Hi, here's the next toy. It's a small line-following robot for children from three. The child draws a black line with a fat marker, 4 to 10 mm wide, on white paper, switches the robot on, sets it down and it follows. It should look like a tracked robot with a big head, a face that lights up and two claw arms. The arms turn by hand, at least 20 degrees each way, and stay where they're put. It also needs somewhere on its back for paper balls and small treasures. Colours are orange, grey and black, and they mustn't scratch off.

We plan 200,000 a year, and it has to leave the factory for under 5 euros. The gift box has room for 140 mm long, 85 wide and 100 high. Keep it under 100 g with batteries. It runs on 6 V from batteries that parents can replace, takes no more than 0.4 W while driving, and lasts at least an hour on a set. I want at least 100 mm/s on paper, also when the batteries are half used, or children get bored.

Think about how it gets treated. They'll push it along the table when it's switched off, lean on it with a hand (say 50 N), and knock it off the table. There'll be hair and paper dust everywhere. It has to pass EN 71 and EN 62115, so a child can't get at the batteries without a tool, and nothing that keeps them shut in can come loose and get lost. How it's made and who makes it is up to you.

# The design

**What paper and children ask of it**

I size everything at the 100 g limit, so the weight is 0.98 N. On paper the loads are tiny. The hard cases come from the child: 50 N from a leaning hand, or 25 N on each wheel if it lands midway over the axle and all 50 N on one if it lands to a side, and pushing the toy while its drive stands still. The cost aim calls for few electronics, and for one mould wherever left and right can share a piece.

**Tracks that only look like tracks**

Real belts are the obvious choice. With 44.5 mm on the ground and rubber at 0.8 friction, yawing the toy takes 0.8 × 0.98 × 44.5 / 4 = 8.7 N mm, and a line follower yaws all the time. Belts also add sprockets and idlers.

I use rigid pods that clear the paper by 1.7 mm, and hide two 14 mm wheels in the base, 34 mm apart. A round skid sits 33 mm ahead of the axle. With the centre of mass about 10 mm ahead of the axle, the skid carries 30%. At 0.3 friction its yaw drag is 0.3 × 0.29 × 33 = 2.9 N mm, a third of the belts'. Two pads at the back stand 0.5 mm clear and catch the toy if it tips.

**Following a line without a processor**

Two reflective sensors sit 13 mm apart, 3 mm above the paper and 21 mm ahead of the axle. A 10 mm line leaves 1.5 mm between its edge and each sensor's axis. The motor on the darker side stops until both sides look alike again.

A microcontroller with two bridges could do this, but nothing here needs reverse or memory. A dual comparator, with one transistor per motor, is enough, on a 34 × 19 mm board. These parts, the diodes and the trimmer aren't in the model yet, so their layout is still to be drawn. The cost aim settles the choice of circuit.

**From 9,000 rpm to a crawl**

In the hardest turn one wheel stands still and the other swings the skid round it: 0.088 N × 37 mm / 34 mm × 7 mm = 0.7 mN m. I choose 6 × 12 mm coreless motors. At their rated 25 mA they make 0.105 mN m. With a quarter lost in the motor, a ratio of 50.4 and a greased worm at 35%, the wheel gets 1.4 mN m.

A single worm stage of 50:1 would need a 50-tooth wheel. At module 0.3 that is 15 mm across, more than the tyre. So a worm drives 27 teeth, and a 15-tooth pinion beside them drives 28 on the axle. The worm and axle gear are acetal and the compound gear between them is PA6, so neither greased mesh runs like on like. Gears turn on plain 1.5 mm steel pins.

**A clutch for the pushing hand**

The worm can't be driven backward. A child who leans and pushes would put 0.8 × 25 N × 7 mm = 140 mN m on a wheel, which is 33 N on teeth 2.4 mm wide. They would strip. So each wheel has two sprung pawls that ride in shallow flutes on the axle gear's sleeve and slip at about 11 mN m. That leaves 2.6 N on the teeth. The clutch runs dry, and its flanks are only 15 degrees so that the dragged pawl can't lock.

The gear sits in a closed sump. Only its sleeve passes the partition to the wheel, which keeps hair out of the teeth.

**Batteries that fit the mass**

Four AAA cells weigh about 46 g and would bring the toy to roughly 118 g. Four LR44 cells weigh 8 g. They stand two deep in two pockets low at the back. They give 0.3 A at most, so I leave out a fuse, and a diode guards against reversed cells.

The door hooks in at the rear and closes with one necked M2 screw, which a nylon keeper holds on the door. The screw runs into a brass insert, since it will be opened often.

**A shell in its own colours**

Paint scratches, so each colour is its own moulding. At this volume injection moulding suits all of them. I choose ABS over cheaper polystyrene because the toy will fall. Outer walls are mostly 1.4 mm, inner walls and small pieces 1.2 mm, and most tall surfaces along the draw have draft. Ears, pods, pod panels and arm halves each use one mould for both sides. The tyres are compression-moulded rubber, and the cell contacts are stamped and nickel-plated.

The head is hollow, split into front and rear, and traps crown and ears in its seam. Its screws draw 3 degree wedges under four lugs on the neck, so the head can't nod. A red LED lights a tinted visor from behind.

Each arm turns on a post of the torso. An O-ring under it, squeezed by 0.3 mm, holds the pose, and a rib of the base stops it at 25 degrees each way.

**Leads, assembly and service**

Eight leads end in four plugs. The lamp has a different plug series, because in a motor's socket it would get the full rail without its resistor.

The base is built upward: board, wheels with gears, motors, contacts, then one cover that holds down all but the board, which has its own screw. Chest plate, head, bin and arms go on the torso. The lamp's lead has 80 mm to spare, so it plugs in while the top stands beside the base. Four screws from below join the two, and the pods follow. Parents only ever open the battery door.

**Check against the brief**

- Size: met, about 125 × 76 × 90 mm of the 140 × 85 × 100 mm allowed.
- Mass: estimated at 80 g with cells; to be weighed.
- Speed: to be tested on the straight, missed in bends. On a straight line, with 4.3 V on half-used cells, (4.3 − 0.012 × 80) / 0.0042 = 795 rad/s; divided by 50.4 and times 7 mm, that is 110 mm/s. The rail voltage is an estimate, and while one wheel stands still the toy's middle moves at half that speed, 55 mm/s. Curing that takes stronger motors and faster gears, which the model below doesn't have, and costs run time: may the 100 mm/s count on straight lines only?
- Power: met in steady driving, 60 mA × 6 V = 0.36 W with both motors at rated load. Two stalled motors take 47 mA each and exceed it, and a starting motor does so for a moment. Steady driving on paper takes 35 mA × 6 V = 0.21 W, but starts are part of driving too: may the 0.4 W count as a mean? If not, the board needs a current limit, which it doesn't have yet. The mean along a winding line is to be measured.
- One hour: to be tested. 120 mAh / 35 mA gives 3.4 h on paper, but small cells yield much less at this drain; I expect one to two hours.
- Arms: met, 25 degrees for one arm at a time and 20 with both turned inward together. At 20 degrees a claw reaches 31 × sin 20° + 3.3 × cos 20° = 13.7 mm inward, so each post stands 14.2 mm from the middle; at 12.2 mm the claws would meet at about 17 degrees each. Toward the pods, cap and seat narrow behind the post, so that their gap in the skirt ends before the ribs that back the pods' front screws. How well the O-rings hold a pose is to be tested.
- Lines of 4 to 10 mm: to be tested, with the balance trimmer set over white card.
- Leaning hand: the axle sees 25 × 11.7 × 2.5 / 14.2 = 51 N mm between the cover's fingers, or 155 MPa. With all 50 N over one wheel it's 310 MPa, which the softest ISO 2338 pins may not carry, so the axles must become hardened ones (ISO 8734); the model still has the plain ones. Shell and skid are to be tested.
- Pushing: the clutch's 11 mN m and its dry wear are to be tested.
- Supply: met, four 1.5 V cells that parents can change.
- Treasures: met for light ones, in an open bin on the back. It lies behind the axle, so about 80 g × 10 / 28 = 29 g in its middle tips the toy onto its rear pads. Whether it still follows a line like that is to be tested.
- Colours: met, since they go right through the plastic.
- Falls, dust, EN 71 and EN 62115: to be tested. The door needs a tool and keeps its screw.
- Cost: not costed; parts, moulds and assembly must be added up against the 5 euros before release. The comparator board, shared moulds and moulded gears serve it; 25 screws work against it.

design.py (build123d, millimetres) builds the pieces and their assembly, and ends with product, the parts list, where each made piece names the folder of its shop programs. Its other words: bodies: what moves as one, the first standing still; joins: how the copies of a body hold; joints: a tree, each at 0 in the pose drawn; holds_by: the pair that keeps a setting, or hand, or load; flexible: thin and springy; stops: copies that meet at the end of a range; couples: gears, screws, belts and cables; rolls: how it runs on the floor; cables: drawn only; order: each copy with the way it comes from, and how far; show: about six seconds of the product at work; set: formed after fitting; along: threaded on before the wire is fixed; yearly: how many are made in a year; spec: the ratings, loads, sizes and flows of such a product; turn: leaves its place by turning; drives: what moves each axis. Part 1 of 3:

FILE: design.py
"""RoboBuddy, a line-following toy robot: two worm-driven wheels in the base, two swivelling claw arms, dummy track pods."""

from collections import namedtuple
from functools import cache
from math import atan2, cos, degrees, hypot, pi, radians, sin, sqrt, tan

from build123d import *


# ---- All mouldings
WALL = 1.4
THIN = 1.2  # inner walls and small pieces
DRAFT = 1
FINE_DRAFT = 0.5  # ribs, bosses and bores
SHUT_OFF = 3  # slots in a wall, where the mould's halves close on each other
GAP = 0.1  # between mouldings that fit into each other
COVE_R, RIB_COVE_R = 0.6, 0.4  # inside corners between walls, and at the roots of ribs and bosses

# ---- Thread-forming screws, 2 mm
SCREW_D, SCREW_LONG, SCREW_SHORT = 2, 6, 5
PILOT_D, PASS_D, BOSS_D = 1.6, 2.3, 4.2
WELL_D, PILLAR_D, WELL_FLOOR, SPIGOT = 4.4, 6.8, 1.3, 1.2
PILOT_DEPTH = 5.6

# ---- Head: origin in the middle of its seam, Y up, Z toward the face
HEAD_Y, HEAD_Z = -7, 63
HEAD_HALF, HEAD_TOP, HEAD_BOTTOM, HEAD_BACK = 28.2, 27, 18.6, 27
HEAD_FULL = (2.8, 3.3)  # exponents of the seam's outline, above and below; 2 is an ellipse
SKULL_ROUND = 0.6  # of the back of the head; 1 is an ellipsoid
LAP, LAP_HEIGHT = 0.45, 0.8
VISOR_APEX, VISOR_APEX_Y, VISOR_R_ACROSS, VISOR_R_UP = 18, 2, 42.5, 30
VISOR_T, LEDGE_T, LEDGE = 1.3, 1.2, 1.3
WINDOW_TOP = [(0, 18.8), (8.6, 18.4), (15.7, 17.4), (19.4, 15.9), (21.9, 13.2), (23.6, 8.9), (24.6, 2.8), (24.4, -4.2)]
CHEEK = [WINDOW_TOP[-1], (20.8, -6.1), (18.4, -10)]
CHIN_Y, WINDOW_HALF, WINDOW_FULL = -11.1, 24.7, (3.4, 4)
RIM = 1.1  # stands before the visor
BROW_END, BROW_BLEND, JAW_START, JAW_BLEND = 53, 4, 65, 60  # degrees from upright
# Rings of the face: share of the way from seam to window, share of the rim's height, share of the cheeks, the brow's rise, the jaw's fall
FACE_RINGS = [
    (0, 0, 0, 0, 0),
    (0.03, 0.28, 0, 0, 1),
    (0.1, 0.55, 0, 1.2, 2.5),
    (0.22, 0.78, 0, 4, 3),
    (0.4, 0.93, 0.1, 5, 2.7),
    (0.66, 1, 0.5, 3.6, 1.3),
    (0.86, 1, 0.9, 1.9, 0.3),
    (1.03, 0.97, 1, 0.4, 0),
]
BROW_SCREW, VISOR_SCREW = (17.8, 19.5), (21.3, 0)
BROW_TIE, BROW_TIE_D, BROW_CORE_END = (18.8, 20.6), 3, 12.4  # joins the upper bosses to the wall; they are cored up to the brow's skin
WELL_MOUTH_D, WELL_MOUTH_Z = 4, -9.7  # the upper screws' wells open as a small recess high on each side
VISOR_SEAT = 4.2  # pillars reach forward to the visor's short bosses
VISOR_GATE_Y, VISOR_GATE, VISOR_GATE_ROOM = -0.5, (3, 0.65), (4.5, 1.1)  # on its left edge (width, depth), and the pocket under the rim for the gate's mark
TAB_X, TAB_W, TAB_TOP = 12.6, 5, -7
LAMP_Y, LAMP_Z, LAMP_TUBE, LAMP_FLANGE, LAMP_BORE, LAMP_SLOT = 3, -11, 8.2, 5.8, 4.8, 2.6
CROWN = [(4.8, 10), (10.7, 0), (8.6, -4)]
CROWN_TOP, CROWN_FOOT, CROWN_R_ACROSS, CROWN_R_ALONG, CROWN_TAPER, CROWN_RIB_X = 27.1, 24, 82, 52, 15, 3
EAR = [(2.3, 5), (0, 7), (-14, 5.9), (-15.5, 4.2)]  # (Z, Y) of its upper half, at the head's wall
EAR_BACK, EAR_WALL_X, EAR_FACE, EAR_TAPER, EAR_EDGE_R = 24.8, 26.5, 30, 22, 0.4
EAR_HEEL, EAR_LEDGE = 0.1, (8.5, -13.8)  # the heel stands so far behind that outline, on a ledge of the head (half width, Z of its top)
EAR_RIB = 0.9
EAR_PANEL, EAR_PANEL_AT, EAR_PANEL_DEPTH = (10.5, 7.6), -6.6, 0.3

# ---- Chest plate and neck: (radius, z) about the neck's axis
NECK_Y = -2
BELL = [(17.5, 25.5), (16, 30.3), (15, 34.1), (13.7, 38.5), (12.5, 41.2), (11.1, 42.7)]
COLLAR_R, COLLAR_TOP = 10.7, 44.3
STEM_HALF, STEM_Y, STEM_TOP, STEM_WALL = 6, (-9, 4), 48.8, 1.8
LUG_REACH, SIDE_LUG_Y, END_LUG_HALF = 1.6, (-6.5, 2.5), 3.5  # a lug on each face of the stem
LAND = [(4, -11.7), (9, HEAD_Y), (8.6, 3), (4, 7.6)]  # the flat under the head that stands on the collar
LAND_Z, WEDGE_Z, WEDGE_ANGLE, WEDGE_GRIP = 44.15, 46.5, 3, 0.05  # its faces at the seam; the upper one is drawn in under the lugs
BADGE, BADGE_DIP, BADGE_RISE = [(3.5, 29.8), (7.8, 36.4), (6.3, 39.1)], 38.5, 0.7
CHEST_SCREW = (13.6, 4.5)
GATE_X, GATE_POCKET = 7.7, (2.8, 0.45)  # the collar has room for the gate marks under the head

# ---- Torso
SEAM_Z, SKIRT_TOP, DECK_TOP, STAND_TOP = 13.3, 19.5, 24, 33
HULL_FRONT, HULL_HALF, HULL_REAR, HULL_FRONT_R, HULL_CORNER_R, HULL_EDGE_R, HULL_DRAFT = -26.2, 21.6, 39.2, 30, 6, 3, 3
DOME = [(21.2, 16), (20.9, 20), (19.9, 27), (18.8, 34), (17.2, 39), (15.3, 42), (12.6, 43.4)]
STAND_HALF, STAND_Y = 17.5, (3, 31)
STAND_COVE_R = 0.5  # where it rises from the deck
NECKLINE_AT, NECKLINE_TILT = (0, -7.1, 38.5), 44  # the bevel round the chest plate
NECKLINE_INNER, NECKLINE_OUTER, NECKLINE_DEPTH = (10.4, 15), (37, 51), 12
ARM_X, ARM_Y, ARM_Z = 14.2, -30, 16.8  # the claws stay apart with both arms 20 degrees inward
CAP_R, CAP_X, CAP_Z, CAP_ROOT_Y, CAP_CHAMFER = 5.9, (8.4, 16.5), (20, 24), -12, 0.7
SHOULDER_X = (8.5, 16.7)  # ends before the gussets behind the pods' front bosses
POST_D, POST_RIB = 4.4, 3.8
RING_BORE, RING_CORD, RING_SQUEEZE, RING_ROOM = 4, 1.5, 0.3, 8  # stretched on the post under the arm, which it keeps there until the base is on
REAR_SCREW = (18.2, 34)
GUSSET_X, GUSSET_SPREAD = 17.3, 1.4  # behind the pods' front bosses

# ---- Back bin: origin at the foot of its front wall
BIN_Y = 24.5
BIN_FOOT, BIN_FRONT, BIN_TAIL = (17.3, 6.3), (21.7, 8.2), (21.5, 38.5, 16.8)  # (half width, length), (half width, height), (half width, length, height)
BIN_TAIL_LIP, BIN_CORNER = 2.6, 2.8
BIN_SCREW_X, BIN_BOSS_Y, BIN_LEG_Y, BIN_BOSS_TOP = 13, 2.3, 9.2, 6.6  # two bosses on the stand, two legs on the deck
BIN_MOUNTS = [(BIN_Y + BIN_BOSS_Y, STAND_TOP), (BIN_Y + BIN_LEG_Y, DECK_TOP)]

# ---- Pods: origin on the front hub at the inner face, X toward the tail, Z outward
POD_AT, POD_TOE, POD_CAMBER, POD_PITCH = (22.2, -11.2, 14.2), 2, 3, 3.2
POD_SPAN, POD_NOSE_R, POD_TAIL_R, POD_W = 44.5, 12.5, 9.5, 13.6
POD_WEB, POD_SEAT, HUB_TOP, POD_SOCKET = 10.4, 4.8, 13.6, 4.6
HUBS = [(0, 15, 7.4, 14.5), (POD_SPAN, 10.6, WELL_D + 0.2, -11)]  # place, outside, bore, length of its spoke
SPOKE_W = 3.2
POD_BOSS_D, POD_BOSS_ROOTS, POD_BOSS_DRAFT = 4.8, (-1, -1.7), 4.2  # the draft takes in the pods' toe and camber
POD_TAB, POD_TAB_FOOT = 8.4, 10.6  # the skirt reaches down behind the front boss
UPPER_RESTS, LOWER_RESTS, REST_W, REST_TOP, POD_RIB_Y = (21, 35), (14, 40), 2, 23.4, 6.5  # ribs of torso and base on which a pod leans
PANEL_PEGS, PEG_D, PEG_L, PEG_PLAY = (18.5, 29.5), 2.4, 3.4, 0.1
PANEL_BEVEL = 0.3  # round its back, over the pod's rounded corners
PAD_X, PAD_FOOT, PAD_FLARE, PAD_RISE = (17, 30), 3, 5, 0.4
VENTS, VENT_PITCH, VENT = 3, 3.8, (3.6, 1.2)

# ---- Arms: origin on the pivot, X toward the claw, Y up, Z out of the seam
ARM_POSE, ARM_SWING = -3.5, 25
ROOT_R, ROOT_H = 5.7, 5.8
STOP_W, STOP_R, PIVOT_PLAY = 3.6, 4.2, 0.1
FOREARM_X, FOREARM_HIGH, FOREARM_BELLY = (6.3, 20.5), (7.5, 5), 0.5
FOREARM_FLAT, FOREARM_HALF, FOREARM_BEVEL = 1.8, 3.3, 2.1
PLATE_HIGH, PLATE_TIP, PLATE_HALF, ELBOW_R = (4.9, 2.2), 18.6, 4.5, 3
ELBOW_X, ELBOW_SEAT, ELBOW_SPIGOT, DIMPLE_D, DIMPLE_DEPTH = 7.8, 2.8, 1.8, 3.6, 0.6
CLAW_X, CLAW_D, CLAW_BORE, CLAW_MOUTH, CLAW_CHAMFER = 25.4, 14, 6.8, 3.8, 0.8
WRIST_X, WRIST_PEG = 20, (1.6, 1.5)

# ---- Base
BASE_Z, FLOOR_Z = 2.8, 4.1
BASE_INSET, BASE_CHIN, BASE_TUCK, BASE_EDGE_R = 0.6, 2.6, 0.5, 1.2
NOSE_BUTTON_Z, NOSE_BUTTON_D, NOSE_BUTTON_RISE = 7.5, 5.2, 0.3
SEAT_R, SEAT_FOOT, SEAT_TOP = 5.8, 9.6, ARM_Z - ROOT_H / 2 - GAP  # the round seat under each arm
RING_Z = ARM_Z - ROOT_H / 2 - RING_CORD + RING_SQUEEZE
POST_FOOT = RING_Z - 0.6
SKID_Y, SKID_R, REAR_PAD, REAR_PAD_D, REAR_PAD_LIFT = -17.3, 4, (12.6, 35.2), 3, 0.5

# ---- Drive: worm 27:1 and spur pair 28:15, module 0.3
MODULE, PRESSURE, BACKLASH = 0.3, 20, 0.07
AXLE_TEETH, PINION_TEETH, WORM_WHEEL_TEETH = 28, 15, 27
TYRE_D, TYRE_W, RIM_D, RIM_T, TYRE_STRETCH = 14, 2.6, 11, 1, 0.4
AXLE_Y, AXLE_Z, GEAR_ANGLE = 16, TYRE_D / 2, 137  # the axle lies 10 behind the centre of mass
GEAR_CENTRES = MODULE * (AXLE_TEETH + PINION_TEETH) / 2
GEAR_Y, GEAR_Z = AXLE_Y + GEAR_CENTRES * cos(radians(GEAR_ANGLE)), AXLE_Z + GEAR_CENTRES * sin(radians(GEAR_ANGLE))
WORM_PITCH_D, WORM_L, WORM_PRESS, LEAD = 3.6, 5.4, 0.02, pi * MODULE
MOTOR_X, MOTOR_TO_WORM, MOTOR_Z = 7.8, 4, GEAR_Z + (MODULE * WORM_WHEEL_TEETH + WORM_PITCH_D) / 2
MOTOR_Y = GEAR_Y - MOTOR_TO_WORM
MOTOR_D, MOTOR_L, SHAFT_D, SHAFT_L, KNURL_D, KNURL_L = 6, 12, 0.8, 6, 0.9, 3.4
MOTOR_PAD, MOTOR_PAD_Y, MOTOR_PAD_SQUEEZE = (3, 8, 1.5), 3, 0.5
# Across the robot: the gears run on fixed pins, and their hubs fill the room between the seats but for the end play
INNER_SEAT_X, PARTITION_X, OUTER_SEAT_X, END_PLAY = (3, 6.2), (12.8, 14.8), 18.6, 0.15
WORM_WHEEL_X, AXLE_GEAR_X, WHEEL_X, TYRE_X = (MOTOR_X - 1.1, MOTOR_X + 1.1), (9.7, 12.1), (15.1, 18.2), 15.5
HUB_X, HUB_D, SLINGER_D = INNER_SEAT_X[1] + END_PLAY, 3.2, 6
PIN_D, SEAT_PLAY, BORE_PLAY = 1.5, 0.06, 0.08  # ISO 2338
AXLE_X, AXLE_L, AXLE_FLOAT = 4.35, 16, 0.35  # the standard allows 0.5 on this length, and 0.25 on the next
GEAR_PIN_X, GEAR_PIN_L, GEAR_PIN_FLOAT = 3.95, 10, 0.2
# Slip clutch: two pawls of the wheel lie in the flutes of the axle gear's sleeve, and ride over them at about 11 mN m.
# It runs dry; the flanks are flat, so that the pawl which is dragged can't draw itself in
SLEEVE_D, SLEEVE_END, FLUTES, FLUTE_DEPTH, FLUTE_ANGLE = 4.4, 16.5, 8, 0.22, 15
PAWL_R, PAWL_T, PAWL_ANGLE, NUB_R, NUB_PRELOAD, WHEEL_SPOKE_W = 3, 0.8, 135, 0.6, 0.05, 2
SUMP_R, SUMP_WALL, ARCH_HALF, SEAT_MARGIN = 4.9, 0.9, 7.5, 2  # the closed sump under the axle gear, and the arch over the wheel
ARCH_X = 19.9
SADDLE_HALF, SADDLE_YS = 4, [(1, 2.2), (5.3, 6.5)]
COVER_Y, COVER_SCREW_Y, WORM_ROOM, LEAD_NOTCH = (-6, 20.2), 12, 5, 2.6
FINGER_X = (MOTOR_X - WORM_ROOM / 2 - THIN, MOTOR_X - WORM_ROOM / 2)  # carries on the wall of the worm's room
COVER_PILOT, BOSS_CORE = 6.5, 2.2  # the cover's tall bosses are cored from both ends
GATE_SLOT, GATE_DIMPLE, GATE_DIMPLE_AT = (0.9, 0.5), (1.6, 0.25), 2.6  # sink the gears' gate marks
SLEEVE_GATE_AT, SLEEVE_GATE_ROOM = 1.25, (3.4, 0.45)  # the wheel is hollowed over the gate in the sleeve's end

# ---- Cells: four LR44 (IEC 60086) in series, two on top of each other in each of two pockets
CELL_D, CELL_H, CELL_CAP_D, CELL_CAP_H = 11.6, 5.4, 8.8, 0.4
BAY_X, BAY_Y, BAY_R, CURB_TOP = 6.8, 28, 6.15, 6.1
DOOR_T, DOOR_LAP, DOOR_EAR_D, DOOR_SCREW_Y = 2, 0.7, 7, 20.5
DOOR_TOP, DOOR_REAR = BASE_Z + DOOR_T, BAY_Y + BAY_R + DOOR_LAP
HOOK_W, HOOK_REACH, HOOK_STEM, HOOK_LIP, HOOK_PLAY, HOOK_SWING = 6.4, 1.4, 1.6, 1.4, 0.15, 2
BRIDGE, BRIDGE_R, BRIDGE_T, BRIDGE_HOLE, PIP_D, PIP_H, STUD_D, STUD_HEAD = (19, 5), 1, 0.3, 1.7, 1.2, 0.6, 1.5, (2.7, 0.4)
CELL_Z = DOOR_TOP + PIP_H
BAY_ROOF, POLE_MARK, POLE_MARK_Y = CELL_Z + 2 * CELL_H + 0.3, (2.2, 0.6, 0.3), 4.1
STRIP, LEAF_W, LEAF_BEND_R, LEAF_SCREW_X, LEAF_ROOT, LEAF_REACH, LEAF_RETURN, LEAF_TIP = 0.2, 4.4, 1.2, 16.8, 2.4, 11, 24, 1
LEAF_Z, SOLDER_TAB, SOLDER_HOLE = MOTOR_Z - STRIP, 2.6, 1
INSERT_D, INSERT_L, KEEPER_D, KEEPER_T, KEEPER_ROOM = 3, 4, 3.8, 0.3, 0.6
INSERT_Z = DOOR_TOP + KEEPER_ROOM + THIN  # set from inside onto a shoulder, against which the screw draws it
CAPTIVE_HEAD, CAPTIVE_NECK, CAPTIVE_L = (5, 1.4), (1.5, 4.4), 8

# ---- Board: origin under its middle
BOARD_Y, BOARD_Z, BOARD, BOARD_T, BOARD_CORNER = -9, 10, (34, 19), 1, 4.5
SENSOR_X, SENSOR_Y = 6.5, 3.6
SENSOR, SENSOR_LENSES, SENSOR_ROWS, OPTIC_PITCH, OPTIC_HOLE, CLIP_PITCH, CLIP_HOLE = (5.8, 10.2, 7), 3.5, 5.5, 2.54, 1, 3.8, 2.5  # Vishay TCRT5000
BOARD_SCREW_Y, BOARD_SCREW_HOLE, BOARD_POSTS, BOARD_PEG, BOARD_PEG_HOLE = -1, 2.2, [(14.8, 7.5), (12, -6.4)], 1.3, 1.5
SWITCH_AT, SWITCH, SWITCH_PITCH, SWITCH_HOLE, KNOB, KNOB_L, SWITCH_TRAVEL = (14.2, 1), (8.6, 3.7, 3.5), 2.5, 0.9, 1.5, 5, 2
# Motors, cells and lamp each have their own kind of plug, so that no lead fits where it does harm
SOCKETS = {"left motor": (7.4, -7), "right motor": (-7.4, -7)}  # two poles each
CELL_SOCKET, CELL_POLES, LAMP_SOCKET = (0, -7), 3, (-13.6, -2.4)
Series = namedtuple("Series", "pitch hole width height shift plug_top")
PICOBLADE = Series(pitch=1.25, hole=0.5, width=3.2, height=4.2, shift=0.45, plug_top=5.7)  # Molex, for motors and cells
ZH = Series(pitch=1.5, hole=0.73, width=3.5, height=4.5, shift=-0.45, plug_top=5.6)  # JST, for the lamp
SOCKET_ENDS, SOCKET_WALL, SOCKET_FLOOR = 3, 0.45, 1.5
WIRE_D, WIRE_LANE_Z, SERVICE_LOOP_R = 0.7, 21.1, 7

SIDES = (1, -1)  # left, right
LOW = (Align.CENTER, Align.CENTER, Align.MIN)
HIGH = (Align.CENTER, Align.CENTER, Align.MAX)


# ======================================================================== features
def pair(x, *rest):
    return [(side * x, *rest) for side in SIDES]


def both(shape):
    """A feature and its mirror image on the other side."""
    return [shape, shape.mirror(Plane.YZ)]


def grown(sketch, zs, draft):
    """A sketch grown from height zs[0] to zs[1], up or down, narrowing by the draft."""
    with BuildPart() as feature:
        extrude(sketch, amount=abs(zs[1] - zs[0]), dir=(0, 0, 1), taper=draft)
    solid = feature.part if zs[1] > zs[0] else feature.part.mirror(Plane.XY)
    return Pos(Z=zs[0]) * solid


def rib(xs, ys, zs, draft=FINE_DRAFT):
    with BuildSketch() as foot:
        with Locations((sum(xs) / 2, sum(ys) / 2)):
            Rectangle(abs(xs[1] - xs[0]), abs(ys[1] - ys[0]))
    return grown(foot.sketch, zs, draft)


def boss(at, d, zs, draft=FINE_DRAFT):
    """A round boss, or the core pin of a hole, d across at zs[0]."""
    height = abs(zs[1] - zs[0])
    with BuildPart() as feature:
        with Locations(Plane((*at, zs[0]), x_dir=(1, 0, 0), z_dir=(0, 0, zs[1] - zs[0]))):
            if draft:
                Cone(d / 2, d / 2 - height * tan(radians(draft)), height, align=LOW)
            else:
                Cylinder(d / 2, height, align=LOW)
    return feature.part


def hole(at, d, zs):
    return boss(at, d, zs, 0)


def pilot(at, zs, draft=FINE_DRAFT):
    """The cored hole in which a screw forms its thread: PILOT_D across, 2 mm under its mouth at zs[0]."""
    return boss(at, PILOT_D + 4 * tan(radians(draft)), zs, draft)


def screw_well(at, seat, way, mouth):
    """What a pillar lacks: a socket at its seat for the other piece's boss, the screw's hole, and the well out to the mouth."""
    floor = seat + way * WELL_FLOOR
    return [boss(at, BOSS_D + GAP, (seat, seat - way * 2 * SPIGOT), -4), hole(at, PASS_D, (seat, floor)), boss(at, WELL_D, (floor, mouth), -DRAFT)]


def coved(room, way=1, r=COVE_R):
    """A hollow with all its corners rounded but for its mouth; its closed end lies up (way 1) or down (-1)."""
    mouth = room.faces().sort_by(Axis.Z)[0 if way > 0 else -1].edges()
    return room.fillet(r, [edge for edge in room.edges() if edge not in mouth])


def rooted(feature, z, way=1, r=RIB_COVE_R):
    """A rib or boss that stands on (way 1) or hangs under (-1) a wall's face at height z, with its root rounded into a patch of that wall."""
    box = feature.bounding_box()
    patch = rib(around(box.center().X, box.size.X / 2 + r + GAP), around(box.center().Y, box.size.Y / 2 + r + GAP), (z, z - way * THIN / 2), 0)
    with BuildPart() as root:
        add([feature, patch])
        face = max((f for f in root.faces().filter_by(Plane.XY) if abs(f.center().Z - z) < 0.01), key=lambda f: f.bounding_box().diagonal)
        fillet([edge for wire in face.inner_wires() for edge in wire.edges()], r)
    return root.part


def level_edges(part, xs, ys, z):
    """The level edges at height z whose middles lie within xs, on either side, and ys."""
    level = [edge for edge in part.edges() if abs(edge.bounding_box().min.Z - z) + edge.bounding_box().size.Z < 0.01]
    return [edge for edge in level if xs[0] <= abs(edge.center().X) <= xs[1] and ys[0] < edge.center().Y < ys[1]]


def around(middle, half):
    return middle - half, middle + half


def mirrored(half):
    """An outline from its right half."""
    return [*half, *((-x, y) for x, y in reversed(half) if x)]


# ======================================================================== head
def oval(angle, half, top, bottom, full):
    """The radius of a superellipse at an angle from +X."""
    high, n = (top, full[0]) if sin(angle) > 0 else (bottom, full[1])
    return (abs(cos(angle) / half) ** n + abs(sin(angle) / high) ** n) ** (-1 / n)


def ring(points):
    return Wire([Edge.make_spline(points, periodic=True, parameters=list(range(len(points) + 1)))])


def seam_ring(z, inset=0, size=1, full=HEAD_FULL):
    angles = [-pi / 2 + 2 * pi * k / 48 for k in range(48)]
    radii = [size * oval(a, HEAD_HALF - inset, HEAD_TOP - inset, HEAD_BOTTOM - inset, full) for a in angles]
    return ring([(r * cos(a), r * sin(a), z) for r, a in zip(radii, angles)])


def visor_height(x, y):
    reach = VISOR_R_ACROSS - VISOR_R_UP + sqrt(VISOR_R_UP**2 - (y - VISOR_APEX_Y) ** 2)
    return VISOR_APEX - VISOR_R_ACROSS + sqrt(reach**2 - x**2)


@cache
def window(grow=0):
    """The visor's outline, wider all round by grow."""
    def grown_point(x, y):
        return x * (1 + grow / WINDOW_HALF), y * (1 + grow / (WINDOW_TOP[0][1] if y > 0 else -CHIN_Y))

    top, cheek = [grown_point(*p) for p in WINDOW_TOP], [grown_point(*p) for p in CHEEK]
    with BuildSketch() as outline:
        with BuildLine():
            Spline(mirrored(top[::-1]))
            for side in SIDES:
                ThreePointArc([(side * x, y) for x, y in cheek])
            ThreePointArc(cheek[-1], (0, CHIN_Y - grow), (-cheek[-1][0], cheek[-1][1]))
        make_face()
    face = outline.sketch.face()
    return face if face.normal_at().Z > 0 else -face


@cache
def behind_visor(depth):
    """All that lies more than depth behind the visor's face."""
    axis_z, r = VISOR_APEX - VISOR_R_ACROSS, VISOR_R_UP - depth
    with BuildPart() as body:
        with BuildSketch(Plane.YZ):
            with BuildLine():
                arc = CenterArc((VISOR_APEX_Y, VISOR_APEX - VISOR_R_UP), r, 30, 120)
                Polyline(arc @ 0, ((arc @ 0).X, axis_z), ((arc @ 1).X, axis_z), arc @ 1)
            make_face()
        revolve(axis=Axis((0, 0, axis_z), (0, 1, 0)), revolution_arc=150)
    return body.part.rotate(Axis((0, 0, axis_z), (0, 1, 0)), -75)


@cache
def visor_recess(grow, depth):
    """The window, wider by grow, down to depth behind the visor's face."""
    with BuildPart() as recess:
        loft([window(grow - GAP), Pos(Z=2 * VISOR_APEX) * window(grow + 4 * GAP)], ruled=True)
        add(behind_visor(depth), mode=Mode.SUBTRACT)
    return recess.part


@cache
def face_body(inset=0):
    """The front of the head: a loft from the seam over rim, brow and cheeks into the window."""
    edge = window().outer_wire()
    fine = sorted((edge @ (k / 400) for k in range(400)), key=lambda p: atan2(p.X, -p.Y))
    right = [p for p in fine if p.X > 0.5][2::4]
    stations = [(0, CHIN_Y), *((p.X, p.Y) for p in right), WINDOW_TOP[0], *((-p.X, p.Y) for p in reversed(right))]

    def eased(share):
        share = min(max(share, 0), 1)
        return share**2 * (3 - 2 * share)

    def rim_point(x, y, inward, high, cheek, rise, fall):
        angle, lean = atan2(y, x), abs(degrees(atan2(x, y)))
        outer = oval(angle, HEAD_HALF - inset, HEAD_TOP - inset, HEAD_BOTTOM - inset, HEAD_FULL)
        inner = oval(angle, WINDOW_HALF, WINDOW_TOP[0][1], -CHIN_Y, WINDOW_FULL)
        r = outer + inward * (inner - outer) + cheek * (hypot(x, y) - inner)
        brow = eased((BROW_END - 2.2 * inset - lean) / BROW_BLEND) * (1 - 0.35 * (lean / BROW_END) ** 2)
        jaw = eased((lean - JAW_START) / JAW_BLEND)
        return r * cos(angle), r * sin(angle), high * (visor_height(x, y) + RIM - inset) + rise * brow * (1 - inward * inset / 4) - fall * jaw

    rings = [[rim_point(x, y, *row) for x, y in stations] for row in FACE_RINGS]
    rings += [[(k * x, k * y, visor_height(k * x, k * y) + 0.4 - inset) for x, y in stations] for k in (0.93, 0.82, 0.65)]
    rings.append([(0.45 * x, 0.45 * y, VISOR_APEX - inset) for x, y in stations])
    for _ in range(2):  # cutting the corners between rings rounds the skin without a bulge
        between = [[Vector(p) * (1 - t) + Vector(q) * t for p, q in zip(a, b)] for a, b in zip(rings, rings[1:]) for t in (0.25, 0.75)]
        rings = [rings[0], *between, rings[-1]]
    skin = Face.make_surface_from_array_of_points([[*points, points[0]] for points in rings], tol=0.05, min_deg=3)
    body = Solid(Shell([skin, *(Face(Wire([edge])) for edge in skin.edges() if edge.bounding_box().size.Z < 0.01)]))
    return body.fix()


@cache
def skull_body(inset=0):
    """The back of the head: a full dome that rounds off toward its end."""
    rings = []
    for degree in (0, 4, 11, 20, 31, 43, 55, 66, 75, 82, 87, 89.3):
        depth, size = (HEAD_BACK - inset) * sin(radians(degree)) ** SKULL_ROUND, cos(radians(degree)) ** SKULL_ROUND
        full = tuple(2.2 + (n - 2.2) * size**2 for n in HEAD_FULL)
        rings.append(seam_ring(-depth, inset, size * (1 - depth * tan(radians(DRAFT)) / HEAD_BOTTOM), full))
    return Solid.make_loft(rings)


def seam_prism(inset, zs):
    return Solid.extrude(Face(seam_ring(zs[0], inset)), (0, 0, zs[1] - zs[0]))


@cache
def crown_plug(grow=0):
    """The crown insert's tapered outline, standing on Y = CROWN_FOOT."""
    spread = (CROWN_TOP - 0.6 - CROWN_FOOT) * tan(radians(CROWN_TAPER))
    with BuildSketch() as outline:
        Polygon(*mirrored([(x, -z) for x, z in CROWN]), align=None)
        offset(amount=spread + grow, kind=Kind.INTERSECTION)
        fillet(outline.vertices(), 2.2 + grow)
    return Rot(X=-90) * grown(outline.sketch, (CROWN_FOOT, CROWN_TOP + 1), CROWN_TAPER)


@cache
def ear_plug(grow=0, top=EAR_FACE - EAR_BACK, edge_r=0):
    """The ear's tapered block: X toward the face, Z outward. Its heel is cut square under the head's skin, which so ends in a blunt edge."""
    points = [*EAR, *((x, -y) for x, y in reversed(EAR))]
    with BuildSketch() as outline:
        Polygon(*points, align=None)
        offset(amount=(EAR_WALL_X - EAR_BACK) * tan(radians(EAR_TAPER)) + grow, kind=Kind.INTERSECTION)
    with BuildPart() as plug:
        add(grown(outline.sketch, (0, top), EAR_TAPER))
        if edge_r:
            fillet([edge for edge in plug.edges() if edge.center().Z > GAP], edge_r)
        heel = [Vector(point) for point in points[len(EAR) - 2 : len(EAR) + 2]]
        for a, b in zip(heel, heel[1:]):
            outward = (b - a).normalized().cross(Vector(0, 0, 1)) + (0, 0, tan(radians(DRAFT)))
            split(bisect_by=Plane(a, z_dir=outward).offset(EAR_HEEL + grow), keep=Keep.BOTTOM)
    return plug.part


HEAD = Plane.XZ.offset(-HEAD_Y).location * Pos(Y=HEAD_Z)
EAR_PLACES = [Plane((side * EAR_BACK, 0, 0), x_dir=(0, 0, 1), z_dir=(side, 0, 0)).location * Rot(Y=0.6) for side in SIDES]  # its seat has draft
HEAD_SCREWS = [(at, seat) for screw, seat in ((BROW_SCREW, -SPIGOT), (VISOR_SCREW, VISOR_SEAT)) for at in pair(*screw)]


def head_notches():
    """Where crown, ears and neck pass through the seam."""
    neck = []
    for y, way in zip(STEM_Y, SIDES):  # each notch narrows to the stem's width at its end
        depth = HEAD_Y - y + way * GAP
        half = STEM_HALF + GAP + abs(depth) * tan(radians(SHUT_OFF))
        neck.append(rib((-half, half), (-HEAD_BOTTOM - 1, STEM_TOP - HEAD_Z), (0, depth), SHUT_OFF))
    return [crown_plug(GAP), *(place * ear_plug(GAP) for place in EAR_PLACES), *neck]


def neck_land(way, drop=0):
    """The plate round the neck in the front (way 1) or rear (-1) of the head: flat below, a wedge on top."""
    depth = way * 2 * COLLAR_R
    foot, top = LAND_Z - HEAD_Z, WEDGE_Z - drop - HEAD_Z
    with BuildPart() as land:
        with BuildSketch(Plane.YZ):
            Polygon((foot, 0), (top, 0), (top + abs(depth) * tan(radians(WEDGE_ANGLE)), depth), (foot + abs(depth) * tan(radians(FINE_DRAFT)), depth), align=None)
        extrude(amount=2 * COLLAR_R, both=True)
    return land.part


def land_plan():
    with BuildPart() as prism:
        with BuildSketch(Plane.XZ):
            Polygon(*mirrored([(x, HEAD_Y - y) for x, y in LAND]), align=None)
        extrude(amount=HEAD_TOP, both=True)
    return prism.part


def crown_ribs(z):
    return both(rib((CROWN_RIB_X - 0.5, CROWN_RIB_X + 0.5), (CROWN_FOOT - 3, HEAD_TOP), (0, z), -0.5))


def visor_gate_room():
    """A pocket under the rim, open to the inside of the head, that clears the mark of the visor's gate."""
    (width, reach), level = VISOR_GATE_ROOM, visor_height(WINDOW_HALF, VISOR_GATE_Y) - VISOR_T
    spread = level * tan(radians(SHUT_OFF))
    return rib((VISOR_SCREW[0], WINDOW_HALF + reach + spread), around(VISOR_GATE_Y, width / 2 + spread), (0, VISOR_APEX), SHUT_OFF) & behind_visor(GAP)


@cache
def make_head_front():
    ledge_back = VISOR_T + LEDGE_T
    with BuildPart() as room:
        add(face_body(WALL))
        add(visor_recess(1.1, ledge_back), mode=Mode.SUBTRACT)
        add([*crown_ribs(VISOR_APEX), neck_land(1)], mode=Mode.SUBTRACT)
        add([post for at, d in ((BROW_SCREW, BOSS_D - GAP), (BROW_TIE, BROW_TIE_D)) for post in both(boss(at, d, (-1, VISOR_APEX), -FINE_DRAFT))], mode=Mode.SUBTRACT)
    with BuildPart() as shell:
        add(face_body())
        add(room.part, mode=Mode.SUBTRACT)
        add(visor_recess(GAP, VISOR_T), mode=Mode.SUBTRACT)
        with BuildSketch() as opening:  # leaves the visor's ledge and two tabs under it
            add(window(-LEDGE))
            with Locations(pair(TAB_X, TAB_TOP)):
                Rectangle(TAB_W, TAB_W, align=(Align.CENTER, Align.MAX), mode=Mode.SUBTRACT)
            with Locations(pair(*VISOR_SCREW)):
                Circle(BOSS_D / 2 + 0.4)
        extrude(amount=2 * VISOR_APEX, mode=Mode.SUBTRACT)
        add(visor_gate_room(), mode=Mode.SUBTRACT)
        breaks = [*both(hole(BROW_SCREW, PILLAR_D - 0.4, (-2, 2))), *crown_ribs(2), rib((-9.5, 9.5), (-30, 0), (2, -2))]
        add(seam_prism(WALL - LAP - GAP / 2, (-1, LAP_HEIGHT + GAP)) - breaks, mode=Mode.SUBTRACT)
        add(neck_land(1) & land_plan())
        add(head_notches(), mode=Mode.SUBTRACT)
        add(both(boss(BROW_SCREW, BOSS_D - GAP, (1, -SPIGOT))))
        add(both(pilot(BROW_SCREW, (-SPIGOT, BROW_CORE_END))), mode=Mode.SUBTRACT)
    return shell.part


@cache
def make_head_rear():
    with BuildPart() as room:
        add(skull_body(WALL))
        add([boss(at, PILLAR_D - 0.2, (0, -HEAD_BACK), -DRAFT) for at, _ in HEAD_SCREWS], mode=Mode.SUBTRACT)
        add([*crown_ribs(-HEAD_BACK), neck_land(-1)], mode=Mode.SUBTRACT)
        add(both(rib((EAR_BACK - 1, HEAD_HALF), around(0, EAR_LEDGE[0]), (EAR_LEDGE[1], -HEAD_BACK), -DRAFT)), mode=Mode.SUBTRACT)
        add(boss((0, LAMP_Y), LAMP_TUBE, (LAMP_Z + 1, -HEAD_BACK), -FINE_DRAFT), mode=Mode.SUBTRACT)
    with BuildPart() as shell:
        add(skull_body())
        add(room.part, mode=Mode.SUBTRACT)
        breaks = [*both(hole(BROW_SCREW, PILLAR_D, (-1, 2))), rib((-30, 30), (-9, 9), (-1, 2)), rib((-12.5, 12.5), (0, 30), (-1, 2)), rib((-9.8, 9.8), (-30, 0), (-1, 2))]
        add(seam_prism(WALL - LAP, (-0.5, LAP_HEIGHT)) - seam_prism(WALL - 0.02, (-1, 2)) - breaks)  # the lap stops short of screws, ears, crown and neck
        add(both(boss(VISOR_SCREW, PILLAR_D - 0.2, (0, VISOR_SEAT + SPIGOT))))
        add(neck_land(-1) & land_plan())
        add(head_notches(), mode=Mode.SUBTRACT)
        add([cut for at, seat in HEAD_SCREWS for cut in screw_well(at, seat, -1, -HEAD_BACK)], mode=Mode.SUBTRACT)
        add(both(boss(BROW_TIE, WELL_MOUTH_D, (WELL_MOUTH_Z, -HEAD_BACK), -DRAFT)), mode=Mode.SUBTRACT)
        add(boss((0, LAMP_Y), LAMP_FLANGE + GAP, (LAMP_Z, LAMP_Z + 2), -DRAFT), mode=Mode.SUBTRACT)
        add(boss((0, LAMP_Y), LAMP_BORE, (LAMP_Z, WALL + 0.2 - HEAD_BACK)), mode=Mode.SUBTRACT)
        add(rib((-LAMP_SLOT / 2, LAMP_SLOT / 2), (LAMP_Y - LAMP_TUBE, LAMP_Y), (LAMP_Z + 2, LAMP_Z - 10), DRAFT), mode=Mode.SUBTRACT)
    return shell.part


@cache
def make_visor():
    with BuildPart() as visor:
        extrude(window(), amount=2 * VISOR_APEX, dir=(0, 0, 1))
        add(behind_visor(0), mode=Mode.INTERSECT)
        add(behind_visor(VISOR_T), mode=Mode.SUBTRACT)
        for at in pair(*VISOR_SCREW):
            add(boss(at, BOSS_D - 0.2, (VISOR_SEAT, VISOR_APEX), -FINE_DRAFT) & behind_visor(VISOR_T / 2))
            add(pilot(at, (VISOR_SEAT, VISOR_APEX)) & behind_visor(VISOR_T), mode=Mode.SUBTRACT)
    return visor.part


def under_crown(depth):
    axis = Axis((0, CROWN_TOP - CROWN_R_ACROSS, 0), (0, 0, 1))
    with BuildPart() as body:
        with BuildSketch(Plane.YZ):
            with BuildLine():
                arc = CenterArc((CROWN_TOP - CROWN_R_ALONG, -0.5), CROWN_R_ALONG - depth, -20, 40)
                Polyline(arc @ 0, (0, (arc @ 0).Y), (0, (arc @ 1).Y), arc @ 1)
            make_face()
        revolve(axis=axis, revolution_arc=30)
    return body.part.rotate(axis, -15)


@cache
def make_crown():
    with BuildPart() as crown:
        add(crown_plug())
        add(under_crown(0), mode=Mode.INTERSECT)
        add(crown_plug(-WALL) & under_crown(WALL), mode=Mode.SUBTRACT)
    return crown.part


@cache
def make_ear():
    height = EAR_FACE - EAR_BACK
    with BuildPart() as room:
        add(coved(ear_plug(-THIN, height - WALL)))
        add(rib((-20, 5), around(0, EAR_RIB / 2), (0, height), -FINE_DRAFT), mode=Mode.SUBTRACT)
        fillet([edge for edge in room.edges(Select.NEW) if edge.center().Z > GAP], COVE_R / 2)
    with BuildPart() as ear:
        add(ear_plug(edge_r=EAR_EDGE_R))
        add(room.part, mode=Mode.SUBTRACT)
        with BuildSketch(Plane.XY.offset(height)):
            with Locations((EAR_PANEL_AT, 0)):
                RectangleRounded(*EAR_PANEL, 1)
        extrude(amount=-EAR_PANEL_DEPTH, mode=Mode.SUBTRACT)
    return ear.part


# ======================================================================== torso
def turned(profile, inset, foot, top):
    """A dome about the neck's axis through (radius, z) points, thinner by inset, from z = foot to its flat top."""
    curve = Edge.make_spline(profile)
    points = [curve @ (k / 10) + (curve % (k / 10)).rotate(Axis.Z, 90) * inset for k in range(11)]
    with BuildPart() as dome:
        with BuildSketch(Plane.XZ.offset(-NECK_Y)):
            with BuildLine():
                Spline(points)
                Polyline(points[-1], (0, top), (0, foot), (points[0].X + 0.02 * (points[0].Y - foot), foot), points[0])
            make_face()
        revolve(axis=Axis((0, NECK_Y, 0), (0, 0, 1)))
    return dome.part.rotate(Axis((0, NECK_Y, 0), (0, 0, 1)), 90)


@cache
def bell_body(inset=0):
    """The chest plate's bell with its collar, solid, thinner by inset."""
    with BuildPart() as body:
        add(turned(BELL, inset, BELL[0][1] - 1, BELL[-1][1] - inset))
        add(boss((0, NECK_Y), 2 * (COLLAR_R - inset), (BELL[-1][1] - 3, COLLAR_TOP - inset), DRAFT))
    return body.part


def chest_slots(grow, floor):
    """Two pockets in the bell's flanks for the torso's bosses."""
    with BuildSketch() as slot:
        with Locations((CHEST_SCREW[0] + 4, CHEST_SCREW[1])):
            SlotCenterToCenter(8, BOSS_D + 0.4 + 2 * grow)
    return both(grown(slot.sketch, (floor, COLLAR_TOP), -DRAFT))


def lug_spans(root=0, grow=0):
    """The plans of the neck's four lugs, reaching by root into the stem."""
    (front, rear), reach = STEM_Y, LUG_REACH + grow
    sides = [((side * (STEM_HALF - root), side * (STEM_HALF + reach)), (SIDE_LUG_Y[0] + GAP - grow, SIDE_LUG_Y[1] - GAP + grow)) for side in SIDES]
    half = END_LUG_HALF - GAP + grow
    return [*sides, ((-half, half), (front + root, front - reach)), ((-half, half), (rear - root, rear + reach))]


@cache
def make_chest_plate():
    foot = BELL[0][1]
    with BuildPart() as room:
        add(bell_body(THIN))
        add(chest_slots(THIN, foot), mode=Mode.SUBTRACT)
    with BuildPart() as badge:
        with BuildSketch(Plane.XZ.offset(-NECK_Y)):
            with BuildLine():
                sides = Polyline(mirrored(BADGE[::-1]))
                ThreePointArc(sides @ 0, (0, BADGE_DIP), sides @ 1)
            make_face()
        extrude(amount=BELL[0][0] + 2, dir=(0, -1, 0))
        add(bell_body(-BADGE_RISE), mode=Mode.INTERSECT)
        chamfer(badge.faces().sort_by(Axis.Y)[0].edges(), BADGE_RISE - 0.1)
    with BuildPart() as plate:
        add(bell_body())
        add(badge.part)
        split(bisect_by=Plane.XY.offset(foot))
        add([HEAD * neck_land(way) for way in SIDES], mode=Mode.SUBTRACT)  # the collar's top is the seat of the head's land
        add(rib((-STEM_HALF, STEM_HALF), STEM_Y, (COLLAR_TOP - 1, STEM_TOP)))
        add(room.part, mode=Mode.SUBTRACT)
        add([rib(xs, ys, (COLLAR_TOP - 2, WEDGE_Z), 0) for xs, ys in lug_spans(0, GAP)], mode=Mode.SUBTRACT)  # windows under the lugs
        add([rib(xs, ys, (WEDGE_Z - 1, STEM_TOP)) - [HEAD * neck_land(way, WEDGE_GRIP) for way in SIDES] for xs, ys in lug_spans(0.5)])
        add(rib((STEM_WALL - STEM_HALF, STEM_HALF - STEM_WALL), (STEM_Y[0] + STEM_WALL, STEM_Y[1] - STEM_WALL), (COLLAR_TOP - 2, STEM_TOP)), mode=Mode.SUBTRACT)
        add(boss((GATE_X, HEAD_Y), GATE_POCKET[0], (COLLAR_TOP, LAND_Z - GATE_POCKET[1]), DRAFT), mode=Mode.SUBTRACT)
        add(chest_slots(0, foot + WELL_FLOOR), mode=Mode.SUBTRACT)
        add(both(hole(CHEST_SCREW, PASS_D, (foot, foot + 2))), mode=Mode.SUBTRACT)
    return plate.part


def hull_plan(inset=0, chin=0):
    """The outline of skirt and base from above; chin draws its front back."""
    half, front, rear, r = HULL_HALF - inset, HULL_FRONT + inset + chin, HULL_REAR - inset, HULL_FRONT_R - inset
    corner = front + r - sqrt(r**2 - half**2)
    half, wide = (half + (y - POD_AT[1]) * tan(radians(POD_TOE)) for y in (corner, rear))
    with BuildSketch() as plan:
        with BuildLine():
            ThreePointArc((-half, corner), (0, front), (half, corner))
            Polyline((half, corner), (wide, rear), (-wide, rear), (-half, corner))
        make_face()
        fillet(plan.vertices(), HULL_CORNER_R - inset)
    return plan.sketch


def cap_plan(inset=0):
    with BuildSketch() as plan:
        with Locations((ARM_X, ARM_Y)):
            Circle(CAP_R - inset)
        with Locations((CAP_X[0] + inset, ARM_Y)):
            Rectangle(CAP_X[1] - CAP_X[0] - 2 * inset, CAP_ROOT_Y - ARM_Y, align=Align.MIN)
    return plan.sketch


def neckline(depth):
    """The shallow funnel that bevels the torso round the chest plate."""
    plane = Plane(NECKLINE_AT, x_dir=(1, 0, 0), z_dir=(0, -sin(radians(NECKLINE_TILT)), cos(radians(NECKLINE_TILT)))).offset(-depth)
    with BuildPart() as funnel:
        for height, axes in ((0, NECKLINE_INNER), (NECKLINE_DEPTH, NECKLINE_OUTER)):
            with BuildSketch(plane.offset(height)):
                Ellipse(*axes)
        loft()
    return funnel.part


@cache
def torso_body(inset=0):
    """Skirt, deck, dome, stand and arm caps, thinner by inset."""
    def rounded(solid, radius):
        return solid.fillet(radius, solid.faces().sort_by(Axis.Z)[-1].edges())

    deck = rounded(grown(hull_plan(inset), (SEAM_Z, DECK_TOP - inset), HULL_DRAFT), HULL_EDGE_R - inset)
    skirt = rounded(grown(hull_plan(inset), (SEAM_Z, SKIRT_TOP - inset), HULL_DRAFT), HULL_EDGE_R - inset)
    with BuildPart() as body:
        add(skirt)
        add(deck & rib((-30, 30), (NECK_Y + 2 + inset, 50), (SEAM_Z, STAND_TOP), HULL_DRAFT))
        add(turned(DOME, inset, DOME[0][1] - 0.5, DOME[-1][1] - inset))
        stand = rib((inset - STAND_HALF, STAND_HALF - inset), (STAND_Y[0], STAND_Y[1] - inset), (DECK_TOP - 3, STAND_TOP - inset), DRAFT)
        add(coved(stand) if inset else rooted(stand, DECK_TOP, r=STAND_COVE_R))
        add(neckline(inset), mode=Mode.SUBTRACT)
        bevel = CAP_Z[1] - max(CAP_CHAMFER, inset)
        cap = grown(cap_plan(inset), (CAP_Z[0], bevel), 0)
        if inset < CAP_CHAMFER:
            add([*both(cap), *both(grown(cap_plan(inset), (bevel, CAP_Z[1] - inset), 45))])
        else:
            add(both(rounded(cap, COVE_R)))
    return body.part


def shoulder_gaps():
    """The skirt is cut away under the caps."""
    return both(rib(SHOULDER_X, (ARM_Y, CAP_ROOT_Y), (CAP_Z[0], SEAM_Z - 1), -SHUT_OFF))


def pod_place(side):
    toe, camber, pitch = (radians(a) for a in (POD_TOE, POD_CAMBER, POD_PITCH))
    outward = Vector(side, -tan(toe), tan(camber)).normalized()
    along = Vector(side * tan(toe), 1, tan(pitch))
    return Plane((side * POD_AT[0], *POD_AT[1:]), x_dir=along - outward * along.dot(outward), z_dir=outward).location


def pod_face(x, y):
    """Where a point of the left pod's inner face lies."""
    return (pod_place(1) * Pos(x, y)).position


def pod_tab(grow, zs, draft):
    return rib((HULL_HALF - WALL - 10 * grow, HULL_HALF + 10 * grow), (POD_AT[1] - POD_TAB / 2 - grow, POD_AT[1] + POD_TAB / 2 + grow), zs, draft)


def pod_pilot(depth=PILOT_DEPTH - 0.3):
    """A pilot along the left pod's screws, eased toward its mouth on the one side that its pin needs to draw out along X."""
    lean = Plane(pod_place(1)).to_local_coords(pod_face(0, 0) + (1, 0, 0))
    with BuildPart() as pin:
        for z, eased in ((-depth, 0.02), (0, depth * hypot(lean.X, lean.Y))):
            with BuildSketch(Plane.XY.offset(z).rotated((0, 0, degrees(atan2(lean.Y, lean.X))))):
                with Locations((eased / 2, 0)):
                    SlotCenterToCenter(eased, PILOT_D + (2 * z + depth) * tan(radians(FINE_DRAFT)))
        loft(ruled=True)
    return pin.part


def upper_rest(x):
    """A rib on the skirt, just clear of the pod's inner face."""
    y = pod_face(x, POD_RIB_Y).Y
    return rib((HULL_HALF - 3, HULL_HALF + 4), (y - REST_W / 2, y + REST_W / 2), (SEAM_Z, REST_TOP)).split(Plane(pod_place(1)).offset(-GAP), Keep.BOTTOM)

@cache
def make_torso():
    chest_seat, ceiling = BELL[0][1] + WELL_FLOOR, CAP_Z[1] - WALL / 2
    chest_bosses = both(boss(CHEST_SCREW, BOSS_D - GAP, (chest_seat, COLLAR_TOP), -FINE_DRAFT))
    with BuildPart() as room:
        add(torso_body(WALL))
        add([*chest_bosses, *both(boss(REAR_SCREW, BOSS_D - GAP, (SEAM_Z, DECK_TOP), -FINE_DRAFT))], mode=Mode.SUBTRACT)
        add(both(boss([c + 1.2 for c in REAR_SCREW], BOSS_D, (SEAM_Z + SPIGOT + 0.3, DECK_TOP), -DRAFT)), mode=Mode.SUBTRACT)  # ties the boss into the corner
        gussets = [(GUSSET_X, POD_AT[1] + way * GUSSET_SPREAD, SEAM_Z + 2 * GAP) for way in SIDES]
        over_cover = [(OUTER_SEAT_X - 1, AXLE_Y, MOTOR_Z + THIN + GAP)]  # backs the finger on which the robot's weight stands
        add([web for x, y, z in (*gussets, *over_cover) for web in both(rib((x, 30), (y - 0.5, y + 0.5), (z, STAND_TOP - 3), -FINE_DRAFT))], mode=Mode.SUBTRACT)
    with BuildPart() as torso:
        add(torso_body())
        add([rest for x in UPPER_RESTS for rest in both(upper_rest(x))])
        add(room.part, mode=Mode.SUBTRACT)
        add(both(pod_tab(0, (SEAM_Z, POD_TAB_FOOT), DRAFT)))
        add(bell_body(-GAP) - chest_bosses, mode=Mode.SUBTRACT)
        add(shoulder_gaps(), mode=Mode.SUBTRACT)
        post = boss((ARM_X, ARM_Y), POST_D, (ceiling, POST_FOOT))
        add(both(post.chamfer(0.3, None, post.faces().sort_by(Axis.Z)[0].edges())))
        for along in ((0.5, POST_RIB), (POST_RIB, 0.5)):  # crossed ribs against which the friction ring presses the arm
            add(both(rib((ARM_X - along[0], ARM_X + along[0]), (ARM_Y - along[1], ARM_Y + along[1]), (ceiling, ARM_Z + ROOT_H / 2))))
        add(both(pilot((ARM_X, ARM_Y), (POST_FOOT, POST_FOOT + 9))), mode=Mode.SUBTRACT)
        add(both(pilot(REAR_SCREW, (SEAM_Z, SEAM_Z + 8))), mode=Mode.SUBTRACT)
        add(both(pilot(CHEST_SCREW, (chest_seat, chest_seat + 10.5))), mode=Mode.SUBTRACT)
        add([cut for y, z in BIN_MOUNTS for cut in both(hole((BIN_SCREW_X, y), PASS_D, (z - 2, z)))], mode=Mode.SUBTRACT)
        for (x, *_), root in zip(HUBS, POD_BOSS_ROOTS):
            add(both(pod_place(1) * boss((x, 0), POD_BOSS_D, (POD_SEAT, root), -POD_BOSS_DRAFT)))
            add(both(pod_place(1) * Pos(x, 0, POD_SEAT) * pod_pilot()), mode=Mode.SUBTRACT)
    return torso.part


def bin_rim():
    return Plane((0, 0, BIN_FRONT[1]), x_dir=(1, 0, 0), z_dir=(0, BIN_FRONT[1] - BIN_TAIL[2], BIN_TAIL[1]))


@cache
def bin_body(inset=0):
    """The bin as a solid scoop."""
    tail_x, tail_y, tail_z = BIN_TAIL
    foot, front, tail = Vector(BIN_FOOT[0], 0, 0), Vector(BIN_FRONT[0], 0, BIN_FRONT[1]), Vector(BIN_TAIL)
    flank = Plane(foot, z_dir=(tail - foot).cross(front - foot))
    corner = Plane((tail_x - BIN_CORNER, tail_y, tail_z), z_dir=(1, 1, -0.4))
    lean = tan(radians(2 * DRAFT))
    with BuildPart() as body:
        with BuildSketch(Plane.YZ):
            Polygon((0, 0), (BIN_FOOT[1], 0), (tail_y - 0.5, tail_z - BIN_TAIL_LIP), (tail_y + 1, tail_z + 5), (-lean * (tail_z + 5), tail_z + 5), align=None)
            if inset:
                offset(amount=-inset, kind=Kind.INTERSECTION)
        extrude(amount=2 * tail_x, both=True)
        for plane in (flank, corner):
            for side in SIDES:
                normal = Vector(side * plane.z_dir.X, plane.z_dir.Y, plane.z_dir.Z)
                split(bisect_by=Plane((side * plane.origin.X, plane.origin.Y, plane.origin.Z), z_dir=normal).offset(-inset), keep=Keep.BOTTOM)
    return body.part


@cache
def make_bin():
    at_boss, at_leg, deck = (BIN_SCREW_X, BIN_BOSS_Y), (BIN_SCREW_X, BIN_LEG_Y), DECK_TOP - STAND_TOP
    with BuildPart() as scoop:
        add(bin_body())
        add(both(boss(at_leg, BOSS_D + 0.2, (deck, BIN_BOSS_TOP), -FINE_DRAFT)))
        add(coved(bin_body(THIN), -1) - both(rib((BIN_SCREW_X - THIN / 2, BIN_SCREW_X + THIN / 2), (0, BIN_TAIL[1]), (0, BIN_BOSS_TOP - 0.4))), mode=Mode.SUBTRACT)  # leaves two ribs
        split(bisect_by=bin_rim(), keep=Keep.BOTTOM)
        add(both(boss(at_boss, BOSS_D + 0.2, (THIN / 2, BIN_BOSS_TOP))))
        add([*both(pilot(at_boss, (0, PILOT_DEPTH - 0.2))), *both(pilot(at_leg, (deck, 0.3)))], mode=Mode.SUBTRACT)
    return scoop.part


# ======================================================================== pods
def tapered_slot(x0, r0, x1, r1):
    """Two circles on the X axis with their tangents."""
    lean = (r0 - r1) / (x1 - x0)
    upright = sqrt(1 - lean**2)
    a, b = (x0 + r0 * lean, r0 * upright), (x1 + r1 * lean, r1 * upright)
    with BuildSketch() as outline:
        with BuildLine():
            ThreePointArc(a, (x0 - r0, 0), (a[0], -a[1]))
            Line((a[0], -a[1]), (b[0], -b[1]))
            ThreePointArc((b[0], -b[1]), (x1 + r1, 0), b)
            Line(b, a)
        make_face()
    return outline.sketch


def pod_plan(inset=0):
    return tapered_slot(0, POD_NOSE_R - inset, POD_SPAN, POD_TAIL_R - inset)


def hub_plan(grow=0):
    with BuildSketch() as plan:
        for x, outside, _, spoke in HUBS:
            with Locations((x, 0)):
                Circle(outside / 2 + grow)
            with Locations((x + spoke / 2, 0)):
                SlotOverall(abs(spoke) + 2 * grow, SPOKE_W + 2 * grow)
    return plan.sketch


@cache
def make_pod():
    web_top, floor = POD_WEB + THIN, POD_SEAT + WELL_FLOOR
    (nose, outside, *_), (tail, *_) = HUBS
    wells = [(x, bore, degrees(atan2((bore - WELL_D) / 2, HUB_TOP - floor))) for x, _, bore, _ in HUBS]
    with BuildPart() as room:
        add(coved(grown(pod_plan(THIN), (0, POD_WEB), DRAFT)))
        add([rib(around(x, 0.55), (side * POD_RIB_Y, side * POD_NOSE_R), (POD_WEB, 0)) for x in UPPER_RESTS for side in SIDES], mode=Mode.SUBTRACT)
        fillet([edge for edge in room.edges(Select.NEW) if edge.center().Z > GAP], RIB_COVE_R)
        add(boss((nose, 0), outside - 2 * THIN, (POD_WEB, HUB_TOP - THIN)))
        add([rooted(boss((x, 0), PEG_D + 2, (POD_WEB, web_top - PEG_L)), POD_WEB, -1) for x in PANEL_PEGS], mode=Mode.SUBTRACT)
        for x, bore, slope in wells:
            add([boss((x, 0), bore + 2 * WALL, (HUB_TOP - 1, floor), slope), boss((x, 0), POD_BOSS_D + 2 * WALL + 0.6, (web_top - 0.5, POD_SEAT - POD_SOCKET))], mode=Mode.SUBTRACT)
        in_nose_hub = room.faces().sort_by(Axis.Z)[-1].edges()
        round_tail_boss = level_edges(room, around(tail, POD_BOSS_D), around(0, GAP), POD_WEB)
        fillet([*in_nose_hub, *round_tail_boss], RIB_COVE_R)
    with BuildPart() as pod:
        extrude(pod_plan(), amount=POD_W, taper=DRAFT)
        fillet(pod.faces().sort_by(Axis.Z)[-1].edges(), 0.5)
        add(grown(pod_plan(WALL + 0.1), (POD_W, web_top), DRAFT), mode=Mode.SUBTRACT)
        add(grown(hub_plan(), (web_top, HUB_TOP), 0))
        chamfer([e for face in pod.faces().filter_by(Plane.XY) if abs(face.center().Z - HUB_TOP) < 0.01 for e in face.edges()], 0.5)
        fillet(pod.edges().filter_by_position(Axis.Z, *around(web_top, 0.01)), RIB_COVE_R)  # under the panel
        add(room.part, mode=Mode.SUBTRACT)
        for x, bore, slope in wells:
            add([boss((x, 0), bore, (HUB_TOP, floor), slope), hole((x, 0), PASS_D, (POD_SEAT, floor)), boss((x, 0), POD_BOSS_D + GAP, (POD_SEAT, 0), -POD_BOSS_DRAFT)], mode=Mode.SUBTRACT)
        add([hole((x, 0), PEG_D, (0, web_top)) for x in PANEL_PEGS], mode=Mode.SUBTRACT)
    return pod.part


@cache
def make_pod_panel():
    middle = sum(PAD_X) / 2
    with BuildPart() as panel:
        with BuildSketch() as outline:
            add(pod_plan(WALL + 0.25))
            add(hub_plan(GAP), mode=Mode.SUBTRACT)
        extrude(amount=THIN)
        chamfer(panel.faces().sort_by(Axis.Z)[0].edges(), PANEL_BEVEL)
        with BuildSketch(Plane.XY.offset(THIN)):
            Polygon((PAD_X[0], PAD_FOOT), (PAD_X[1], PAD_FOOT), (PAD_X[1] + PAD_FLARE, POD_NOSE_R), (PAD_X[0] - 1.5 * PAD_FLARE, POD_NOSE_R), align=None)
            with Locations((middle, PAD_FOOT + 3)):
                with GridLocations(VENT_PITCH, 0, VENTS, 1):
                    SlotOverall(*VENT, rotation=120, mode=Mode.SUBTRACT)
            mirror(about=Plane.XZ)
            add(pod_plan(WALL + 0.25), mode=Mode.INTERSECT)
        extrude(amount=PAD_RISE, dir=(0, 0, 1))
        for x in PANEL_PEGS:
            add([hole((x, 0), PEG_D - PEG_PLAY, (0, 0.5 - PEG_L)), boss((x, 0), PEG_D - PEG_PLAY, (0.5 - PEG_L, -PEG_L), 30)])
    return panel.part


# ======================================================================== arms
def forearm_outline(inset_x, inset_y):
    (rear, wrist), (high, low) = FOREARM_X, (h - inset_y for h in FOREARM_HIGH)
    rear += inset_x
    with BuildSketch() as outline:
        with BuildLine():
            for side in SIDES:
                ThreePointArc((rear, side * high), ((rear + wrist) / 2, side * ((high + low) / 2 + FOREARM_BELLY)), (wrist, side * low))
            Line((rear, -high), (rear, high))
            Line((wrist, -low), (wrist, low))
        make_face()
    return outline.sketch.face()


def plate_outline(inset):
    """The raised plate on a forearm's side, round at the elbow."""
    rear, tip, (high, low), neck = FOREARM_X[0] + 0.2 + inset, PLATE_TIP - inset, (h - inset for h in PLATE_HIGH), ELBOW_R - 0.2 - inset
    with BuildSketch() as outline:
        with BuildLine():
            for side in SIDES:
                ThreePointArc((rear, side * high), ((rear + tip) / 2, side * ((high + low) / 2 + FOREARM_BELLY)), (tip, side * low))
                Line((rear, side * high), (rear, side * neck))
            ThreePointArc((rear, neck), (ELBOW_X - ELBOW_R + inset, 0), (rear, -neck))
            Line((tip, -low), (tip, low))
        make_face()
    return outline.sketch.face()


def arm_half():
    """What the two halves of an arm share: forearm, side plate and claw."""
    with BuildPart() as claw:
        for z, inset in ((0, 0), (FOREARM_HALF - CLAW_CHAMFER, 0.05), (FOREARM_HALF, 0.7)):
            with BuildSketch(Plane.XY.offset(z)) as jaws:
                with Locations((CLAW_X, 0)):
                    Circle(CLAW_D / 2 - inset)
                    Circle(CLAW_BORE / 2 + inset / 2, mode=Mode.SUBTRACT)
                    Rectangle(CLAW_D, CLAW_MOUTH + inset, align=(Align.MIN, Align.CENTER), mode=Mode.SUBTRACT)
                fillet(jaws.vertices().filter_by(lambda v: v.X > CLAW_X and abs(v.Y) > 1), 1.1 - inset / 2)
        loft(ruled=True)
    with BuildPart() as plate:
        loft([Pos(Z=z) * plate_outline(inset) for z, inset in ((0, 0), (PLATE_HALF - 0.5, 0.07), (PLATE_HALF, 0.45))], ruled=True)
    with BuildPart() as half:
        levels = ((0, 0, 0), (FOREARM_FLAT, 0.05, 0.05), (FOREARM_HALF - 0.1, 0.1, FOREARM_BEVEL))
        loft([Pos(Z=z) * forearm_outline(x, y) for z, x, y in levels], ruled=True)
        add([plate.part, claw.part])
        with BuildSketch():
            add(forearm_outline(THIN, THIN + 0.6))
            with Locations((ELBOW_X, 0)):
                Circle(ELBOW_R + 0.2, mode=Mode.SUBTRACT)
            with Locations((CLAW_X, 0)):
                Circle(CLAW_D / 2 + 0.5, mode=Mode.SUBTRACT)
        extrude(amount=FOREARM_FLAT + 0.2, dir=(0, 0, 1), mode=Mode.SUBTRACT)
    return half.part
